Visit note: the customer is a small brand selling science kits online to families and schools. It wants a wooden hand-held claw that a child works with water pushed between syringes. The family builds it at the kitchen table, from age 8, in about an hour, without glue or power tools.

Volume is 20,000 kits a year. They want to pay no more than 3 euros a kit, as it retails at about 15.

What it must do:
- Pick up anything from a playing card to a 45 mm jar lid, up to 20 g.
- Work with 10 N of thumb push, seal friction aside.
- Survive a full 50 N push on an object held between the jaws, at any opening.
- Open as well as close from the thumb.

Limits:
- Without its hose, the finished claw fits a 270 x 150 mm classroom tray, open or shut.
- No more than 60 g filled, as children hold it out at arm's length.
- The grip is no wider than 40 mm.
- Claw and control sit at least 200 mm apart along the hose.

It is used indoors with plain tap water. It has to pass EN 71-1, and sharp points worry them most.

Returns eat their margin. Today's kits come back with crushed parts or leaking syringes. The new one travels in their standard mailer, 230 x 160 x 25 mm inside, and a parent must be able to replace a syringe with an ordinary needle-free one from a pharmacy, with a Luer slip nozzle to ISO 80369-7.

How it is made, and by whom, is up to us.

## Design

## What the thumb has to deliver

A 20 g object weighs 0.2 N. With friction of about 0.3 on two jaws, each jaw must press with 0.2 / (2 x 0.3) = 0.33 N. That is easy, so the hard cases lie elsewhere: a wide lid that slips out, a card that needs the jaws to meet exactly, and a child who pushes with 50 N.

## Jaws that don't squirt the lid out

| Choice | Alternative, at the brief's limits | Why it loses |
|---|---|---|
| Each jaw on a four-bar linkage | Jaws on single pivots | A 45 mm lid held 67 mm ahead of the pivot leans each jaw by 20°. Tan 20° is 0.36, more than the friction, so the lid is squeezed out |
| 25 mm drive arm on each crank, 28 mm stroke | Arm twice as long, for twice the grip | The stroke becomes 56 mm. Slider run and barrel each grow by 28 mm, and 239 mm becomes 295 mm, too long for the tray |
| Two equal 5 ml syringes | A 2.5 ml hand syringe, for more force | The stroke needs 3.7 ml |
| 3 mm plywood, and 4 mm for the base | 5 mm plywood throughout | 73 g filled, over the limit |
| Split pins in bare holes | Screws and locknuts | Twice as many bought pieces at twelve pivots, and tools to pack, against a 3 euro kit. Strength now asks for the extra pieces, though not for the tools |

The four-bars are nearly parallelograms. Over the full stroke a jaw swings outward but turns only 3°. Near shut, 1 mm of slider travel moves each jaw about 1.9 mm, so 10 N gives 10 / (2 x 1.9) = 2.6 N a jaw, the lowest value in the stroke.

For the card, the front teeth must meet first. The rear teeth stand back 0.9 mm a jaw and the throats at least 1.2 mm. The slider can run 1.5 mm past shut to take up the play in the pivots.

## One slider for both sides

One slider pushes both cranks through curved links. Left to the links alone, it could drift sideways and close one jaw before the other. A plywood key on edge under the slider therefore runs in a 3.5 mm slot in the handle. It reaches 2.7 mm into the slot and stops 1.3 mm short of the underside, away from fingers. The links hold the slider down.

## Pushing and pulling with water

The 13 mm bore has 133 mm² of area. The stroke moves 133 x 28 = 3.7 ml, and 50 N makes 3.8 bar. Opening works by suction, which can't exceed 1 bar, or 13 N here. A 9 mm bore would have only 6 N, less the friction of its seals.

The mounted plunger's thumb disc stands in a cross slot in the slider, so it both pushes and pulls. A cable tie round stem and slider keeps it there. The barrel's flange drops 1 mm into a slot in the handle and takes the thrust, so the two barrel ties only hold the barrel down. The tie under the slider needs height, so the slider rides 1.2 mm above the handle. A 1 mm nylon washer makes up the step between each crank and its curved link.

The 3.5 x 6 mm hose stretches over the 4 to 4.45 mm Luer cones without clamps, so it pulls off by hand. The tap water touches only polypropylene, rubber and PVC, none of which it harms.

## Eleven flat wooden pieces

At 20,000 kits this is 220,000 wooden pieces a year. Laser cutting needs no tooling and makes every hole, narrow slot and outline in one setting. A router would leave its cutter's radius in the small square notches. The laser asks for flat pieces, an offset for the kerf, and slots that allow for the sheet's thickness. Left and right pieces are the same cut turned over.

| Piece | Count | Material | Process |
|---|---|---|---|
| Base | 1 | 4 mm plywood | laser-cut |
| Jaws, cranks, inner links, curved links, slider, guide key | 2, 2, 2, 2, 1, 1 | 3 mm plywood | laser-cut |
| Split pins, 7 mm head | 12 | steel, brass-plated | bought |
| Washers 3.2 x 8 x 1 | 2 | nylon | bought |
| Syringes, 5 ml Luer slip | 2 | polypropylene, rubber piston | bought |
| Hose | 1 | soft PVC | bought by the metre |
| Cable ties, 2.5 mm wide | 3 | nylon | bought |
| Sheet for the stepped support | 1 | card | laser-cut and scored |

The net sheet area is about 5,600 mm² at 4 mm and 8,000 mm² at 3 mm, or 46 cm³. At 0.68 g/cm³ that is 31.5 g. Bought parts add 19 g.

## Where 50 N goes

With the jaws shut, each curved link carries 25 / 0.485 = 52 N. It bows 9.2 mm off the line of its pivots to keep well clear of a pin head, and is 10 mm wide there. That gives 52 x 9.2 / 50 = 9.6 MPa of bending and 1.7 MPa of compression, 11.3 MPa in all. Birch plywood takes some 40 MPa along its face grain, so the grain runs from eye to eye.

With only one jaw blocked, that side's link takes the whole push, and 2 x 11.3 = 23 MPa. A link 7.6 mm wide, bowed 10.4 mm, would take 42 MPa and could snap. The split pins still bend before the wood gives.

A hard object at the tips of the wide-open jaws is worse for the pins. Each inner link then pulls with about 108 N, and the thin split pin at the jaw bends first, from an estimated 27 N of thumb push. That pin bears 108 x 27 / 50 = 58 N, and with the jaws shut the curved links' pins already take 52 N. All twelve must therefore become solid steel pins with clips pushed on by hand before release. The clip is still to be worked out. It must hold close on plies of any thickness, as folded legs do, and fit with the pin's end into the 1.2 mm under the slider. At an estimated 0.6 g each with its clip, against 0.4 g, the new pins also add 12 x 0.2 = 2.4 g.

## Pivots a child can close

The pin's two legs measure 2.5 x 1.1 mm together, 2.73 mm across the corners, so every pivot hole is 2.8 mm. The legs are spread and pressed flat, and spring back to leave about 0.1 mm of end play. Each pin is turned so that both pointed tips lie under wood.

## Building it on its back

1. The pins stand on their heads in a stepped support, folded from a sheet of card in the kit. Jaws, curved links, washers, cranks and inner links drop over them.
2. Aside, the key snaps into the slider, and the mounted syringe, filled with 3.7 ml and bled, is tied on.
3. The slider drops over its pins, whose legs are folded before the base covers them.
4. The base goes on, the other legs are folded, and the barrel ties are pulled tight and trimmed.
5. The hand syringe and hose are filled, bled and pushed on.

To replace the mounted syringe, the parent cuts three ties and fits new ones. The hand syringe just pulls off.

## Check against the brief

The model doesn't have four changes that are still to be worked out: solid pins with their clips, a base that is stronger at the flange slot, a lighter hose and other flat pieces, and a handle and slider laid out for more than one short 5 ml syringe type. It also leaves out the card support, whose cuts and folds are still to be drawn.

| Target | Verdict |
|---|---|
| Card to 45 mm | Met in geometry: the front teeth close fully and open to 53 mm, the rear ones to 51 mm. Card grip with worn pivots is to be tested |
| 20 g at 10 N | Met: 2 x 2.6 x 0.3 = 1.6 N of hold against 0.2 N |
| 50 N at any opening | Missed. The curved links hold, but wide open on a hard object the jaw pins bend from about 27 N, so solid ones must replace them. The cranks also bend most there, and their stress is still to be worked out |
| Opens from the thumb | To be tested: suction gives 13 N at most, less seal friction |
| Tray 270 x 150 mm | Met: 239 mm long to the nozzle, 117 mm wide shut and 136 mm open |
| 60 g filled | Not shown: 51 g, and 59 g with 8 g of water on top, is an estimate too near the limit. Solid pins would make that 61 g, and a stronger base more, so at least 2 g must come off the hose and the other flat pieces, and the claw must be weighed |
| Grip 40 mm | Met: 38 mm |
| 200 mm apart | Met: about 240 mm of hose between the nozzles |
| Mailer | Met for the pieces: the longest is 142 mm, and a syringe flange over the 4 mm base stands 20.5 mm. The card for the stepped support travels flat. The finished claw would be too long, so it travels unbuilt |
| No crushed parts or leaking syringes | To be tested: the packed mailer under load, then both syringes at 3.8 bar. If parts crush, the card must be laid out to carry the load |
| Pharmacy syringe | Missed for the mounted syringe. The nozzle fits, but the handle and slider fix the mounted syringe's pattern, so only a short 5 ml type fits there. Before release, both must be laid out for the common 5 ml patterns, which have to be measured first and may cost tray length |
| EN 71-1 | To be tested; tips fold under wood |
| An hour, no glue or power tools | No glue or power tools needed; the time is to be tested. The kit includes the stepped support |
| 3 euros | Not costed. No tooling and stock syringes serve it, but the second sheet thickness and the card support add to it, and solid pins with their clips will add more. Quotes for the whole kit must settle it before release |

These weak spots remain open:
- The handle is weakest at the flange slot, where 23.5 mm of width is left. The payload is small, but a child can push with 10 N square to the plate at the tips, and broken plywood is sharp. A 3 mm base, 34 mm wide, would take 62 MPa then and could break. At 4 mm and 38 mm the slot has 23.5 x 4² / 6 = 62.7 mm³, and 10 x 182 / 62.7 = 29 MPa. The base's face grain must run along the handle for this, as plywood is much weaker across it. Some 14 N could still break it, so the base must be made stronger there, by a thickness or shape yet to be found, and that push belongs in the tests to EN 71-1.
- Air in the line makes the claw soft, so the instructions must show the bleeding. The unclamped hose needs a leak test at 3.8 bar, and a tighter bore if it fails.
- The plunger tie clears the handle by only 0.2 mm, and rubs if the slider sags. If the first samples do, it needs a thinner strap.

design.py (build123d, millimetres) builds the pieces and their assembly, and ends with product, the parts list, where each made piece names the folder of its shop programs. Its other words: bodies: what moves as one, the first standing still; joins: how the copies of a body hold; joints: a tree, each at 0 in the pose drawn; flexible: thin and springy; stops: copies that meet at the end of a range; loops: pins that close a linkage; couples: gears, screws, belts and cables; order: each copy with the way it comes from, and how far; show: about six seconds of the product at work; stands: false if it is held, hung or bolted down; tube: a soft hose that may be pinched shut; in_place: wound, tied or threaded where it sits; yearly: how many are made in a year; spec: the ratings, loads, sizes and flows of such a product; turn: leaves its place by turning; drives: what moves each axis; tools: tool points with their payload.

FILE: design.py
"""Hydraulic claw: a kit of laser-cut plywood on twelve split pins, worked by two syringes and a hose.

The origin lies midway between the base's two front pivots. The handle runs along +x, and the jaws are shut.
"""
import math

from build123d import *


# Plywood and its three layers
PLY = 3
PLAY = 0.1  # end play of a pivot: its legs are pressed flat on the plies, whatever their thickness, and spring back so far
TIE_W, TIE_T = 2.5, 1
SPACER_D, SPACER_BORE, SPACER_T = 8, 3.2, 1  # nylon washer between each crank and its curved link
BASE_PLY = PLY + SPACER_T  # the base is 4 mm thick, so its pins fold over as much as those with a spacer
BASE_Z = TIE_T  # the handle lies on its ties
BASE_TOP = BASE_Z + BASE_PLY
LINK_Z = BASE_TOP + PLAY  # cranks and inner links
JAW_Z = LINK_Z + PLY + PLAY
BOW_Z = JAW_Z + SPACER_T  # curved links
SLIDER_Z = BOW_Z - PLY  # links and plunger carry the slider, with its tie and its pins' legs clear of the handle

# Pivots of the far side; the near side mirrors them
E = Vector(0, 7)  # inner link on base
B = Vector(11.5, 28.5)  # crank on base
A = Vector(7.5, 53.5)  # curved link on crank
C = Vector(-22, 34.5)  # jaw on crank
D = Vector(-36.5, 13)  # jaw on inner link
F = Vector(33, 7.5)  # curved link on slider
PIVOT_HOLE = 2.8  # just passes the corners of a split pin's legs
STROKE = 28  # from shut jaws to the piston's seat
SQUEEZE = 1.5  # the slider's way on past shut, which takes up the pivots' play and presses the front teeth together

# Base
NOSE, WING, SHOULDER = (-9.5, 9.5), (10.5, 39), 25.5
NOSE_R, WING_R, SHOULDER_R, END_R = 3, 4, 7, 2
HANDLE_W, HANDLE_END = 38, 132.5
GUIDE_W, GUIDE_FROM = PLY + 0.5, 23
FLANGE_SLOT, FLANGE_SLOT_R = (2.2, 14.5), 0.8  # takes the barrel's thrust, and is no longer than the flange's rim needs
TIE_AT = (90, 126)
NOTCH_W, NOTCH_DEPTH = 3, 2

# Jaw, from the closing line abreast of pivot D
JAW_BACK = [(-61, 10), (-24.5, 34.5), (13.5, 45)]
JAW_LOBE = [(16, 43), (20.5, 34.5), (16, 25.5)]
JAW_HEEL = [(6, 11), (5.2, 8.2), (4, 6)]
JAW_THROAT = [(-1.8, 1.2), (-11, 3.2)]  # stands back, so that the front teeth meet first when the load splays the jaws
REAR_TOOTH_BACK = 0.9  # the rear tooth stands back likewise
JAW_NIB = [(-51, 2), (-55.5, 1)]
MOUTH_AT = -30.7
HALF_MOUTH = [(1.1, 13.7), (2.7, 7), (3.7, 7), (6.4, 12.7), (8.6, 12), (9, 4.4), (10, 4.4), (13.5, 9), (15.3, 7.7), (15, 0), (16.2, 0)]
JAW_TIP_R = 2

# Crank and links
ARM_W, SHORT_ARM_W, CROTCH_R = 9.5, 7, 3.5
EYE, SMALL_EYE = 10.2, 8.6
BOW_OUTER = [(-25.5, 51.1), (-15, 48), (-4, 37)]  # from pivot F; each edge runs on in a second arc
BOW_INNER = [(-25.5, 41.3), (-17, 35.8), (-10.6, 27.8)]
BOW_FOOT_W = 6.8

# Slider, from the line of its pivots
SLIDER_W, SLIDER_FRONT, SLIDER_BACK = 33, -5.3, 14.3
SLIDER_FRONT_R, SLIDER_BACK_R = 4, 2.5
NECK_W, NECK_END, TAIL_W, TAIL_END = 15, 18, 22.5, 20.5
DISC_AT, DISC_SLOT = 10.7, (2.2, 15.5)
KEY_NOTCH_W = PLY + 0.3  # takes the key at any thickness that the sheet comes in
FRONT_NOTCH_END, TAIL_NOTCH_END = -1.8, 15  # they end under the key's hook and under the plunger
PLUNGER_TIE_AT = (SLIDER_BACK + NECK_END) / 2

# Guide key, from the slider's underside
KEY_SUNK = 1.3  # the key ends inside the handle's slot, clear of fingers and table
KEY_FOOT = BASE_Z + KEY_SUNK - SLIDER_Z
KEY_BAR, KEY_HEEL = 2.2, 1  # the bar that runs in the slot and springs as the key goes in
KEY_HOOK_END, KEY_SHOULDER_END = 0, 1.5  # the front prong's hook above the slider, and its shoulder below
KEY_ABOVE, KEY_BELOW = 0.15, 0.45  # play above and below the slider, for the sheet's thickness and the swing
KEY_SWING = 12  # the rear prong swings up into its notch, and snaps 0.3 past centre
KEY_LEAD = 0.5  # lead-in on both prongs and the bar's ends

# Split pin
HEAD_D, HEAD_H = 7, 1.5
HEAD_RIM, HEAD_CROWN = (3.1, 0.7), (2.4, 1.35)  # where the rolled rim ends, and where the flat crown begins
LEG_W, LEG_T, LEG_GAP = 2.5, 0.5, 0.1
LEG_SPREAD = math.sqrt(PIVOT_HOLE**2 - LEG_W**2) / 2  # folding parts the legs until they bear on the lower hole's rim
LEG_L = (13, 11)  # the long and the short leg
GRIP = 2 * PLY + PLAY
DEEP_GRIP = GRIP + SPACER_T  # with a spacer, or with the thicker base

# 5 ml syringe of the short pattern, from the barrel's mouth; it holds a tenth more than its scale, to ISO 7886-1
BARREL_D, BORE, BORE_L, BARREL_L, CONE = 14.5, 13, 48.5, 49.2, 1.8
FLANGE_L, FLANGE_W, FLANGE_T, FLANGE_R = 29, 16.5, 1.8, 0.4
BEAD_D, BEAD_AT = 12.6, 1.2  # keeps the piston from being pulled out
LUER_D, LUER_L, LUER_BORE, LUER_TAPER = 4, 7.5, 2, 0.06  # Luer slip cone to ISO 80369-7
LUER_ROOT_D = LUER_D + LUER_TAPER * LUER_L
LUER_AT = BARREL_L + CONE
CAPACITY_ML, TICKS_PER_ML = 5, 5
TICK_PITCH = 1000 / (math.pi * BORE**2 / 4) / TICKS_PER_ML
TICK_W, TICK_DEPTH, TICK_ARC, LONG_TICK_ARC = 0.45, 0.15, 32, 62  # printed on the bought barrel, drawn as grooves

# Plunger and piston, from the outer face of the thumb disc
DISC_D, DISC_T = 14, 1.8
RIB_T, RIB_R = 1, 5.9
WAIST_R, WAIST_END, FLARE_END = 3.8, 12, 19  # all four ribs narrow toward the disc
BREAK_AT, BREAK_W, BREAK_R = 45, 5, 2.5
PISTON_AT, PISTON_L = 56.5, 5
BACKING_D, BACKING_T = 12.4, 1
BUTTON_NECK_D, BUTTON_D, BUTTON_NECK_L, BUTTON_L = 5, 7.5, 1.8, 3.5
LIP_D, LIP_W, LIPS, PISTON_WAIST_D = BORE + 0.3, 1.2, 3, 12.1  # the lips are squeezed into the bore

# Where the syringes lie
AXIS_Z = BASE_TOP + BARREL_D / 2
PLUNGER_X = F.X + DISC_AT - DISC_T / 2
BARREL_X = PLUNGER_X + PISTON_AT + PISTON_L + STROKE - BORE_L
HAND_AT, HAND_HEADING = (40, -63), -42
HAND_TILT = math.degrees(math.atan((FLANGE_L - BARREL_D) / 2 / (BARREL_L - FLANGE_T)))  # on the flange's tip and the barrel's end
HAND_LIFT = 1  # hose and hand syringe are drawn held up this far, so that the plunger passes over the near curved link
HAND_Z = HAND_LIFT + FLANGE_L / 2 * math.cos(math.radians(HAND_TILT)) + FLANGE_T * math.sin(math.radians(HAND_TILT))
HAND_FILL = 12.5  # water ahead of the hand piston when the jaws are shut; set by filling, 5.4 ml in both barrels together
PLUNGER_ROLL = 45  # the tied plunger lies on two of its ribs, one on each half of the slider's neck
SCALE_ROLL = 15

# Hose and ties
HOSE_D, HOSE_BORE, CUFF_D, CUFF_END = 6, 3.5, 6.6, 0.5
CUFF_GRIP = 0.09  # the 3.5 bore really stretches by 0.5 to 0.95 over the cones; it is drawn stretched
HOSE_NEAR = [(155, -2.3, 11), (165, -9, 9.6)]
HOSE_LOOP = [(182, -36, 5.8), (186, -72, 4.3), (175, -108, 4.1)]
HOSE_BACK = [(153, -125, 4.1), (128, -126.3, 4.1), (102, -116.5, 4.3)]
LOCK = (4.6, 4.8, 3.6)  # the tie's head: wide, long, high
LOCK_LEAN, STUB = 15, 1.2
PAWL_WINDOW = (3, 0.6, 1)  # in the head, beside the tail: wide, high, deep

NEAR = Rot(180, 0, 0) * Pos(0, 0, -PLY)  # a flat piece turned over for the near side


def heading(v):
    return math.degrees(math.atan2(v.Y, v.X))


def near(p):
    return Vector(p.X, -p.Y)


def at(p, z):
    return Pos(p.X, p.Y, z)


def make_base():
    half = [NOSE, WING, (SHOULDER, HANDLE_W / 2), (HANDLE_END, HANDLE_W / 2)]
    flange_x = BARREL_X + FLANGE_T / 2
    with BuildPart() as base:
        with BuildSketch() as outline:
            Polygon(*[(x, -y) for x, y in half], *reversed(half), align=None)
            for (x, _), radius in zip(half, (NOSE_R, WING_R, SHOULDER_R, END_R)):
                fillet(outline.vertices().filter_by_position(Axis.X, x - 0.01, x + 0.01), radius)
            with Locations(E, near(E), B, near(B)):
                Circle(PIVOT_HOLE / 2, mode=Mode.SUBTRACT)
            with Locations((GUIDE_FROM, 0)):
                Rectangle(flange_x - GUIDE_FROM, GUIDE_W, align=(Align.MIN, Align.CENTER), mode=Mode.SUBTRACT)
            with Locations((flange_x, 0)):
                RectangleRounded(*FLANGE_SLOT, FLANGE_SLOT_R, mode=Mode.SUBTRACT)
            with Locations(*[(x, side * HANDLE_W / 2) for x in TIE_AT for side in (1, -1)]):
                Rectangle(NOTCH_W, 2 * NOTCH_DEPTH, mode=Mode.SUBTRACT)
        extrude(amount=BASE_PLY)
    return base.part


def make_jaw():
    rear = [(MOUTH_AT + x, max(y, REAR_TOOTH_BACK)) for x, y in reversed(HALF_MOUTH)]
    front = [(MOUTH_AT - x, y) for x, y in HALF_MOUTH]
    with BuildPart() as jaw:
        with BuildSketch() as outline:
            with BuildLine():
                ThreePointArc(*JAW_BACK)
                Line(JAW_BACK[-1], JAW_LOBE[0])
                ThreePointArc(*JAW_LOBE)
                Line(JAW_LOBE[-1], JAW_HEEL[0])
                ThreePointArc(*JAW_HEEL)
                Polyline(JAW_HEEL[-1], *JAW_THROAT, *rear, *front, *JAW_NIB, JAW_BACK[0])
            make_face()
            fillet(outline.vertices().sort_by(Axis.X)[0], JAW_TIP_R)
            with Locations((0, D.Y), (C.X - D.X, C.Y)):
                Circle(PIVOT_HOLE / 2, mode=Mode.SUBTRACT)
        extrude(amount=PLY, dir=(0, 0, 1))
    return jaw.part


def make_crank():
    """Bell crank about pivot B."""
    apex, toe = A - B, C - B
    with BuildPart() as crank:
        with BuildSketch() as outline:
            with Locations(apex / 2):
                Rectangle(apex.length, SHORT_ARM_W, rotation=heading(apex))
            with Locations((apex + toe) / 2):
                SlotCenterToCenter((apex - toe).length, ARM_W, rotation=heading(apex - toe))
            fillet(outline.vertices().sort_by_distance((apex + toe / 2) / 2)[0], CROTCH_R)
            Circle(SMALL_EYE / 2)
            with Locations((0, 0), apex, toe):
                Circle(PIVOT_HOLE / 2, mode=Mode.SUBTRACT)
        extrude(amount=PLY)
    return crank.part


def make_inner_link():
    """Straight link from pivot E along x."""
    length = (D - E).length
    with BuildPart() as link:
        with BuildSketch():
            Rectangle(length, ARM_W, align=(Align.MIN, Align.CENTER))
            with Locations((0, 0), (length, 0)):
                Circle(EYE / 2)
                Circle(PIVOT_HOLE / 2, mode=Mode.SUBTRACT)
        extrude(amount=PLY)
    return link.part


def make_curved_link():
    """Bowed link from pivot F round the base's wing to pivot A."""
    with BuildPart() as link:
        with BuildSketch():
            with BuildLine():
                for edge, foot in ((BOW_OUTER, BOW_FOOT_W / 2), (BOW_INNER, -BOW_FOOT_W / 2)):
                    arc = ThreePointArc(*edge)
                    TangentArc(edge[-1], (foot, 0), tangent=arc % 1)
                Line(BOW_OUTER[0], BOW_INNER[0])
                Line((BOW_FOOT_W / 2, 0), (-BOW_FOOT_W / 2, 0))
            make_face()
            Circle(SMALL_EYE / 2)
            with Locations(A - F):
                Circle(EYE / 2)
            with Locations((0, 0), A - F):
                Circle(PIVOT_HOLE / 2, mode=Mode.SUBTRACT)
        extrude(amount=PLY, dir=(0, 0, 1))
    return link.part


def make_slider():
    along = (Align.MIN, Align.CENTER)
    with BuildPart() as slider:
        with BuildSketch() as outline:
            with Locations((SLIDER_FRONT, 0)):
                Rectangle(SLIDER_BACK - SLIDER_FRONT, SLIDER_W, align=along)
            fillet(outline.vertices().group_by(Axis.X)[0], SLIDER_FRONT_R)
            fillet(outline.vertices().group_by(Axis.X)[-1], SLIDER_BACK_R)
            with Locations((SLIDER_BACK, 0)):
                Rectangle(NECK_END - SLIDER_BACK, NECK_W, align=along)
            with Locations((NECK_END, 0)):
                Rectangle(TAIL_END - NECK_END, TAIL_W, align=along)
            with Locations((DISC_AT, 0)):
                Rectangle(*DISC_SLOT, mode=Mode.SUBTRACT)
            for start, end in ((SLIDER_FRONT, FRONT_NOTCH_END), (TAIL_NOTCH_END, TAIL_END)):
                with Locations((start, 0)):
                    Rectangle(end - start, KEY_NOTCH_W, align=along, mode=Mode.SUBTRACT)
            with Locations((0, F.Y), (0, -F.Y)):
                Circle(PIVOT_HOLE / 2, mode=Mode.SUBTRACT)
        extrude(amount=PLY)
    return slider.part


def make_guide_key():
    """Stands on edge in the handle's slot. The front prong hooks over the slider, the rear one snaps into the tail notch, and the plunger's tie passes under it."""
    bar_top, heel, hook = KEY_FOOT + KEY_BAR, TAIL_END + KEY_HEEL, PLY + KEY_ABOVE
    with BuildPart() as key:
        with BuildSketch() as outline:
            Polygon((SLIDER_FRONT, KEY_FOOT), (heel, KEY_FOOT), (heel, -KEY_BELOW), (TAIL_END, -KEY_BELOW), (TAIL_END, PLY),
                    (TAIL_NOTCH_END, PLY), (TAIL_NOTCH_END, 0), (NECK_END, 0), (NECK_END, bar_top),
                    (KEY_SHOULDER_END, bar_top), (KEY_SHOULDER_END, -KEY_BELOW), (FRONT_NOTCH_END, -KEY_BELOW), (FRONT_NOTCH_END, hook),
                    (KEY_HOOK_END, hook), (KEY_HOOK_END, 2 * PLY), (SLIDER_FRONT, 2 * PLY), align=None)
            corners = [(KEY_HOOK_END, hook), (TAIL_NOTCH_END, PLY), (SLIDER_FRONT, KEY_FOOT), (heel, KEY_FOOT)]
            chamfer([outline.vertices().sort_by_distance(corner)[0] for corner in corners], KEY_LEAD)
        extrude(amount=PLY)
    return key.part


def folded_pin(grip):
    """Bought, drawn as spread and folded: the head's underside is z = 0, and the long leg points along +x."""
    with BuildPart() as pin:
        with BuildSketch(Plane.XZ):
            with BuildLine():
                Polyline((0, HEAD_H), (0, 0), (HEAD_D / 2, 0))
                TangentArc((HEAD_D / 2, 0), HEAD_RIM, tangent=(0, 1))
                TangentArc(HEAD_RIM, HEAD_CROWN, tangent=(0, 1))
                TangentArc((0, HEAD_H), HEAD_CROWN, tangent=(1, 0))
            make_face()
        revolve(axis=Axis.Z)
        root, knee = LEG_GAP / 2, LEG_SPREAD - LEG_T
        for side, length in zip((1, -1), LEG_L):
            reach = length - grip - LEG_T
            shank = [(root, 0), (knee, -grip), (knee + LEG_T, -grip), (root + LEG_T, 0)]
            foot = [(knee, -LEG_W / 2), (reach - LEG_W / 2, -LEG_W / 2), (reach, 0), (reach - LEG_W / 2, LEG_W / 2), (knee, LEG_W / 2)]
            with BuildSketch(Plane.XZ):
                Polygon(*[(side * x, z) for x, z in shank][::side], align=None)
            extrude(amount=LEG_W / 2, both=True)
            with BuildSketch(Plane.XY.offset(-grip)):
                Polygon(*[(side * x, y) for x, y in foot][::side], align=None)
            extrude(amount=-LEG_T)
    return pin.part


def make_split_pin():
    return folded_pin(GRIP)


def make_deep_pin():
    """The same split pin, folded over two plies and a spacer, or over one ply and the thicker base."""
    return folded_pin(DEEP_GRIP)


def make_spacer():
    """Bought: keeps the curved link level with the slider, and its pivot tight."""
    with BuildPart() as spacer:
        with BuildSketch():
            Circle(SPACER_D / 2)
            Circle(SPACER_BORE / 2, mode=Mode.SUBTRACT)
        extrude(amount=SPACER_T)
    return spacer.part


def make_barrel():
    """Bought: along +x from its mouth, the finger flange along y."""
    with BuildPart() as barrel:
        with BuildSketch(Plane.YZ):
            Ellipse(FLANGE_L / 2, FLANGE_W / 2)
            Circle(BARREL_D / 2, mode=Mode.SUBTRACT)
        extrude(amount=FLANGE_T)
        fillet(barrel.edges().filter_by(GeomType.ELLIPSE).sort_by(Axis.X)[0], FLANGE_R)
        with BuildSketch():
            Polygon((0, (BORE + BARREL_D) / 4), (BEAD_AT, BEAD_D / 2), (FLANGE_T, BORE / 2),
                    (BORE_L, BORE / 2), (BORE_L + CONE, LUER_BORE / 2), (LUER_AT + LUER_L, LUER_BORE / 2),
                    (LUER_AT + LUER_L, LUER_D / 2), (LUER_AT, LUER_ROOT_D / 2), (LUER_AT, CUFF_D / 2), (BARREL_L, BARREL_D / 2),
                    (0, BARREL_D / 2), align=None)
        revolve(axis=Axis.X)
        for tick in range(CAPACITY_ML * TICKS_PER_ML + 1):
            with BuildSketch(Plane.XZ.rotated((LONG_TICK_ARC - SCALE_ROLL, 0, 0))):
                with Locations((BORE_L - tick * TICK_PITCH, BARREL_D / 2)):
                    Rectangle(TICK_W, 2 * TICK_DEPTH)
            revolve(axis=-Axis.X, revolution_arc=TICK_ARC if tick % TICKS_PER_ML else LONG_TICK_ARC, mode=Mode.SUBTRACT)
    return barrel.part


def make_plunger():
    """Bought with the barrel: thumb disc, four equal ribs with a break notch, and the button for the piston."""
    backing = PISTON_AT - BACKING_T
    edge = [(DISC_T, WAIST_R), (WAIST_END, WAIST_R), (FLARE_END, RIB_R),
            (BREAK_AT - BREAK_W / 2, RIB_R), (BREAK_AT, BREAK_R), (BREAK_AT + BREAK_W / 2, RIB_R), (backing, RIB_R)]
    with BuildPart() as plunger:
        with BuildSketch(Plane.YZ):
            Circle(DISC_D / 2)
        extrude(amount=DISC_T)
        fillet(plunger.edges().filter_by(GeomType.CIRCLE), DISC_T / 4)
        for plane in (Plane.XY, Plane.XZ):
            with BuildSketch(plane):
                Polygon(*[(x, -r) for x, r in edge], *reversed(edge), align=None)
            extrude(amount=RIB_T / 2, both=True)
        with BuildSketch():
            Polygon((backing, 0), (PISTON_AT + BUTTON_L, 0), (PISTON_AT + BUTTON_L, BUTTON_NECK_D / 2), (PISTON_AT + BUTTON_NECK_L, BUTTON_D / 2),
                    (PISTON_AT + BUTTON_NECK_L, BUTTON_NECK_D / 2), (PISTON_AT, BUTTON_NECK_D / 2), (PISTON_AT, BACKING_D / 2),
                    (backing, BACKING_D / 2), align=None)
        revolve(axis=Axis.X)
    return plunger.part


def make_piston():
    """Bought with the barrel: a rubber cap with three lips, along +x from its back."""
    waist, lip = PISTON_WAIST_D / 2, LIP_D / 2
    slope, pitch = CONE / (BORE - LUER_BORE) * 2, (PISTON_L - LIP_W) / (LIPS - 1)
    with BuildPart() as piston:
        with BuildSketch():
            with BuildLine():
                Polyline((0, waist), (0, BUTTON_NECK_D / 2), (BUTTON_NECK_L, BUTTON_NECK_D / 2), (BUTTON_NECK_L, BUTTON_D / 2),
                         (BUTTON_L, BUTTON_NECK_D / 2), (BUTTON_L, 0), (PISTON_L + CONE, 0), (PISTON_L + CONE, LUER_BORE / 2),
                         (PISTON_L + slope * (BORE / 2 - waist), waist), (PISTON_L, waist))
                for n in range(LIPS):
                    ThreePointArc((n * pitch, waist), (n * pitch + LIP_W / 2, lip), (n * pitch + LIP_W, waist))
                for n in range(LIPS - 1):
                    Line((n * pitch + LIP_W, waist), ((n + 1) * pitch, waist))
            make_face()
        revolve(axis=Axis.X)
    return piston.part


MOUNTED = Pos(BARREL_X, 0, AXIS_Z)
HAND = Pos(*HAND_AT, HAND_Z) * Rot(0, 0, HAND_HEADING) * Rot(0, HAND_TILT, 0)
HAND_PLUNGER = HAND * Pos(BORE_L - HAND_FILL - PISTON_L - PISTON_AT, 0, 0) * Rot(PLUNGER_ROLL, 0, 0)
HAND_WAY = Plane(HAND).x_dir


def on_axis(syringe, x):
    return (syringe * Pos(x, 0, 0)).position


def make_hose():
    """Bought by the metre, drawn as it lies, with each end stretched over a Luer cone."""
    tip = LUER_AT + LUER_L
    with BuildPart() as hose:
        with BuildLine() as run:
            Spline(on_axis(MOUNTED, tip), *HOSE_NEAR, *HOSE_LOOP, *HOSE_BACK, on_axis(HAND, tip),
                   tangents=[(1, 0, 0), -HAND_WAY], tangent_scalars=(1, 1))
        with BuildSketch(Plane(on_axis(MOUNTED, tip), z_dir=(1, 0, 0))):
            Circle(HOSE_D / 2)
            Circle(HOSE_BORE / 2, mode=Mode.SUBTRACT)
        sweep(path=run.line)
        for syringe in (MOUNTED, HAND):
            with BuildSketch(Plane(syringe)):
                Polygon((LUER_AT, (LUER_ROOT_D - CUFF_GRIP) / 2), (tip + CUFF_END, (LUER_D - LUER_TAPER * CUFF_END - CUFF_GRIP) / 2),
                        (tip + CUFF_END, CUFF_D / 2), (LUER_AT, CUFF_D / 2), align=None)
            revolve(axis=Axis(on_axis(syringe, 0), Plane(syringe).x_dir))
    return hose.part


def cable_tie(half_w, bottom, ply, radius):
    """A tie pulled tight round a ply (half_w to each side, its underside at bottom, ply thick) and what lies on it (radius, about the x axis)."""
    corner = Vector(half_w, bottom + ply)
    touch = Vector(radius, 0).rotate(Axis.Z, heading(corner) + math.degrees(math.acos(radius / corner.length)))
    with BuildPart() as tie:
        with BuildSketch(Plane.YZ):
            with BuildLine():
                Polyline((-touch.X, touch.Y), (-half_w, corner.Y), (-half_w, bottom), (half_w, bottom), corner, touch)
                ThreePointArc(touch, (0, radius), (-touch.X, touch.Y))
            inside = make_face()
            offset(amount=TIE_T)
            add(inside, mode=Mode.SUBTRACT)
        extrude(amount=TIE_W / 2, both=True)
        with Locations(Rot(-LOCK_LEAN, 0, 0) * Pos(0, 0, radius + TIE_T / 2)):
            Box(*LOCK, align=(Align.CENTER, Align.CENTER, Align.MIN))
        lean = Vector(0, 0, 1).rotate(Axis.X, -LOCK_LEAN)
        fillet(tie.faces().sort_by(Axis((0, 0, 0), lean))[-1].edges(), TIE_T)
        with Locations(Rot(-LOCK_LEAN, 0, 0) * Pos(0, LOCK[1] / 2, radius + TIE_T / 2 + LOCK[2] / 2)):
            Box(TIE_W, 2 * STUB, TIE_T)  # the trimmed tail
            with Locations((0, 0, -TIE_T / 2)):
                Box(PAWL_WINDOW[0], 2 * PAWL_WINDOW[2], PAWL_WINDOW[1], align=(Align.CENTER, Align.CENTER, Align.MAX), mode=Mode.SUBTRACT)
    return tie.part


def make_barrel_tie():
    return cable_tie(HANDLE_W / 2 - NOTCH_DEPTH, BASE_Z - AXIS_Z, BASE_PLY, BARREL_D / 2)


def make_plunger_tie():
    return cable_tie(NECK_W / 2, SLIDER_Z - AXIS_Z, PLY, math.hypot(WAIST_R, RIB_T / 2))


# Each split pin: its pivot, the ply that its legs are folded against, that ply's underside, and where the long leg points, so that both tips lie under wood
PINS = [
    (D, "Inner link-1", LINK_Z, heading(E - D)), (near(D), "Inner link-2", LINK_Z, -heading(E - D)),
    (C, "Crank-1", LINK_Z, heading(A - C)), (near(C), "Crank-2", LINK_Z, -heading(A - C)),
    (F, "Slider-1", SLIDER_Z, 90), (near(F), "Slider-1", SLIDER_Z, -90),
]
DEEP_PINS = [
    (A, "Crank-1", LINK_Z, heading(B - A)), (near(A), "Crank-2", LINK_Z, -heading(B - A)),
    (E, "Base-1", BASE_Z, 0), (near(E), "Base-1", BASE_Z, 0),
    (B, "Base-1", BASE_Z, -90), (near(B), "Base-1", BASE_Z, 90),
]

if __name__ == "__main__":
    jaw, crank, inner_link, curved_link = make_jaw(), make_crank(), make_inner_link(), make_curved_link()
    pin, barrel, plunger, piston, barrel_tie = make_split_pin(), make_barrel(), make_plunger(), make_piston(), make_barrel_tie()
    deep_pin, spacer = make_deep_pin(), make_spacer()
    assembly = Compound(children=[
        Pos(0, 0, BASE_Z) * make_base(),  # Base-1
        at(B, LINK_Z) * crank,  # Crank-1
        at(near(B), LINK_Z) * NEAR * crank,  # Crank-2
        at(E, LINK_Z) * Rot(0, 0, heading(D - E)) * inner_link,  # Inner link-1
        at(near(E), LINK_Z) * Rot(0, 0, -heading(D - E)) * inner_link,  # Inner link-2
        Pos(D.X, 0, JAW_Z) * jaw,  # Jaw-1
        Pos(D.X, 0, JAW_Z) * NEAR * jaw,  # Jaw-2
        at(F, BOW_Z) * curved_link,  # Curved link-1
        at(near(F), BOW_Z) * NEAR * curved_link,  # Curved link-2
        Pos(F.X, 0, SLIDER_Z) * make_slider(),  # Slider-1
        Pos(F.X, PLY / 2, SLIDER_Z) * Rot(90, 0, 0) * make_guide_key(),  # Guide key-1
        *[at(pivot, under + GRIP) * Rot(0, 0, leg) * pin for pivot, _, under, leg in PINS],  # Split pin
        *[at(pivot, under + DEEP_GRIP) * Rot(0, 0, leg) * deep_pin for pivot, _, under, leg in DEEP_PINS],  # Deep pin
        *[at(pivot, LINK_Z + PLY) * spacer for pivot in (A, near(A))],  # Spacer
        MOUNTED * barrel,  # Barrel-1
        Pos(PLUNGER_X, 0, AXIS_Z) * Rot(PLUNGER_ROLL, 0, 0) * plunger,  # Plunger-1
        Pos(PLUNGER_X + PISTON_AT, 0, AXIS_Z) * piston,  # Piston-1
        HAND * Rot(90, 0, 0) * barrel,  # Barrel-2
        HAND_PLUNGER * plunger,  # Plunger-2
        HAND_PLUNGER * Pos(PISTON_AT, 0, 0) * piston,  # Piston-2
        make_hose(),  # Hose-1
        *[Pos(x, 0, AXIS_Z) * barrel_tie for x in TIE_AT],  # Barrel tie
        Pos(F.X + PLUNGER_TIE_AT, 0, AXIS_Z) * make_plunger_tie(),  # Plunger tie-1
    ])

UP, DOWN = [0, 0, 1], [0, 0, -1]
THUMB_N, PEAK_N = 10, 25  # at the slider, closing; the two pistons' friction comes on top, and suction opens with 13 N at most
FULL_N = 50  # a thumb's full force on the hand plunger
FULL_BAR = round(10 * FULL_N / (math.pi * BORE**2 / 4), 1)
SYRINGE = "syringe 5 ml, Luer slip"
FASTENER = {"bought": "split pin (paper fastener) 7 x 13, brass-plated", "material": "steel DC01", "finish": "brass", "grams": 0.4, "set": True}
FOLDED_ON = {f"{piece}-{n}": ply for piece, pins in (("Split pin", PINS), ("Deep pin", DEEP_PINS)) for n, (_, ply, _, _) in enumerate(pins, 1)}
TRAVEL = [-SQUEEZE, STROKE]
SIDES = {"far": 1, "near": -1}
SWING = {"crank": (-48.5, 5.6), "jaw": (-5.5, 45.5), "inner link": (-44.5, 5.2), "curved link": (-0.8, 10.6)}  # the far side, over the stroke


def plywood(folder):
    return {"folder": folder, "material": "plywood", "finish": "maple"}


def pivot_at(pivot, side, z):
    return [pivot.X, SIDES[side] * pivot.Y, z]


def hinge(side, link, on, pivot, z):
    return {"name": f"{side} {link}", "type": "hinge", "on": on, "moves": f"{side} {link}", "at": pivot_at(pivot, side, z), "axis": UP,
            "range": sorted(SIDES[side] * angle for angle in SWING[link])}


def with_pins(ply):
    return [ply, *[pin for pin, lower in FOLDED_ON.items() if lower == ply]]


def put(*copies, way=UP, travel=20):
    return {"put": list(copies), "from": way, "travel": travel}


product = {
    "name": "Wooden hydraulic syringe claw",
    "yearly": 20000,
    "pieces": {
        "Base": plywood("base"),
        "Jaw": plywood("jaw"),
        "Crank": plywood("crank"),
        "Inner link": plywood("inner_link"),
        "Curved link": plywood("curved_link"),
        "Slider": plywood("slider"),
        "Guide key": plywood("guide_key"),
        "Split pin": FASTENER,
        "Deep pin": FASTENER,
        "Spacer": {"bought": "nylon washer 3.2 x 8 x 1", "material": "PA6", "finish": "white plastic", "grams": 0.05},
        "Barrel": {"bought": SYRINGE, "material": "PP", "finish": "clear", "grams": 2},
        "Plunger": {"bought": SYRINGE, "material": "PP", "finish": "clear", "grams": 1.4},
        "Piston": {"bought": SYRINGE, "material": "rubber", "finish": "black rubber", "grams": 0.6},
        "Hose": {"bought": "soft PVC hose 3.5 x 6", "material": "PVC", "finish": "clear", "grams": 5.5, "tube": HOSE_D, "flexible": True},  # plasticised PVC
        "Barrel tie": {"bought": "cable tie 2.5 x 150", "material": "PA6", "finish": "white plastic", "grams": 0.35, "flexible": True},
        "Plunger tie": {"bought": "cable tie 2.5 x 100", "material": "PA6", "finish": "white plastic", "grams": 0.2, "flexible": True},
    },
    "bodies": {
        "frame": [*with_pins("Base-1"), "Barrel-1", "Barrel-2", "Hose-1", "Barrel tie-1", "Barrel tie-2"],
        "slider": [*with_pins("Slider-1"), "Guide key-1", "Plunger-1", "Piston-1", "Plunger tie-1"],
        "hand plunger": ["Plunger-2", "Piston-2"],
        **{f"{side} crank": [*with_pins(f"Crank-{n}"), f"Spacer-{n}"] for n, side in enumerate(SIDES, 1)},
        **{f"{side} {link.lower()}": with_pins(f"{link}-{n}")
           for n, side in enumerate(SIDES, 1) for link in ("Inner link", "Jaw", "Curved link")},
    },
    "joins": [
        # The pins' legs are spread and pressed flat on the lower ply, not peened
        *[[pin, ply, "stake"] for pin, ply in FOLDED_ON.items()],
        ["Guide key-1", "Slider-1", "snap"],
        # The ties go round once and lock in their own ratchets
        *[[f"Barrel tie-{n}", held, "tie"] for n in (1, 2) for held in ("Base-1", "Barrel-1")],
        *[["Plunger tie-1", held, "tie"] for held in ("Slider-1", "Plunger-1")],
        *[["Hose-1", f"Barrel-{n}", "press"] for n in (1, 2)],
    ],
    "joints": [
        # The key guides the slider sideways; the tight pivots of its links hold it down, and keep the key in the slot
        {"name": "slider", "type": "slide", "on": "frame", "moves": "slider", "at": [F.X, 0, AXIS_Z], "axis": [1, 0, 0], "range": TRAVEL},
        {"name": "hand plunger", "type": "slide", "on": "frame", "moves": "hand plunger", "at": list(HAND.position), "axis": list(-HAND_WAY), "range": TRAVEL},
        *[hinge(side, "crank", "frame", B, LINK_Z) for side in SIDES],
        *[hinge(side, "inner link", "frame", E, LINK_Z) for side in SIDES],
        *[hinge(side, "jaw", f"{side} crank", C, JAW_Z) for side in SIDES],
        *[hinge(side, "curved link", "slider", F, BOW_Z) for side in SIDES],
    ],
    "loops": [
        *[{"between": [f"{side} curved link", f"{side} crank"], "at": pivot_at(A, side, BOW_Z), "axis": UP} for side in SIDES],
        *[{"between": [f"{side} jaw", f"{side} inner link"], "at": pivot_at(D, side, JAW_Z), "axis": UP} for side in SIDES],
    ],
    # There are no electrics. Water fills the hose between two equal bores, so one piston comes out as far as the other goes in.
    "couples": [{"follows": "hand plunger", "drive": "slider", "ratio": 1, "between": ["Piston-2", "Piston-1"]}],
    "stops": [{"joint": "slider", "at": 0, "between": ["Jaw-1", "Jaw-2"]},
              {"joint": "slider", "at": STROKE, "between": ["Piston-1", "Barrel-1"]}],
    "drives": [{"joint": "slider", "by": ["Barrel-1", "Plunger-1"], "rated": THUMB_N, "peak": PEAK_N, "speed": 25}],
    "tools": [{"on": "Jaw-1", "at": [D.X + MOUTH_AT, 0, JAW_Z + PLY / 2], "payload_kg": 0.02}],
    "order": [
        # The claw is built on its back: the pins stand on their heads in a stepped nest, and each ply drops over two or more of them
        put(*FOLDED_ON, way=DOWN),
        put("Jaw-1", way=DOWN),
        put("Jaw-2", way=DOWN),
        put("Curved link-1", "Curved link-2", way=DOWN),
        put("Spacer-1", "Spacer-2", way=DOWN),
        put("Crank-1", "Crank-2", "Inner link-1", "Inner link-2", way=DOWN),
        {"group": "drive", "steps": [
            put("Slider-1"),
            {"put": ["Guide key-1"], "turn": {"at": [F.X + KEY_HOOK_END, 0, SLIDER_Z + PLY], "axis": [0, 1, 0], "angle": KEY_SWING},
             "path": [[-5, 0, 0], [0, 0, -15]]},
            # This syringe comes drawn full of water for the stroke, and bled with its nozzle up
            put("Barrel-1", "Plunger-1", "Piston-1", travel=30),
            {"put": ["Plunger tie-1"], "in_place": "tied"},
        ]},
        # A trough in the nest carries the barrel. All legs are spread and pressed flat from above, the slider's before the base covers them
        put("@drive", way=DOWN, travel=30),
        put("Base-1", way=DOWN),
        {"put": ["Barrel tie-1", "Barrel tie-2"], "in_place": "tied"},
        # The hand syringe draws water through the hose, and is bled down to its fill with the hose brim full, so no air is shut in
        {"group": "hand syringe", "steps": [
            put("Barrel-2", "Plunger-2", "Piston-2"),
            put("Hose-1", way=list(HAND_WAY), travel=10),
        ]},
        put("@hand syringe", way=[1, 0, 0], travel=10),
    ],
    "show": [
        {"move": {"slider": STROKE}, "seconds": 1.6},
        {"move": {"slider": 0}, "seconds": 1.6},
        {"move": {"slider": STROKE}, "seconds": 1.4},
        {"move": {"slider": 0}, "seconds": 1.4},
    ],
    "stands": False,  # it is held by its handle
    "spec": {
        "grams": 51,
        "work": [{"drive": "hand plunger", "by": "finger", "out": "slider", "travel": STROKE, "newtons": THUMB_N}],
        "loads": [{"in": "Barrel-1", "bar": FULL_BAR}, {"joint": "slider", "newtons": FULL_N}],
        "flows": [{"of": "water", "bar": FULL_BAR, "in": list(on_axis(HAND, BORE_L - HAND_FILL / 2)),
                   "out": list(on_axis(MOUNTED, BORE_L - STROKE / 2)), "bore": LUER_BORE}],
    },
}
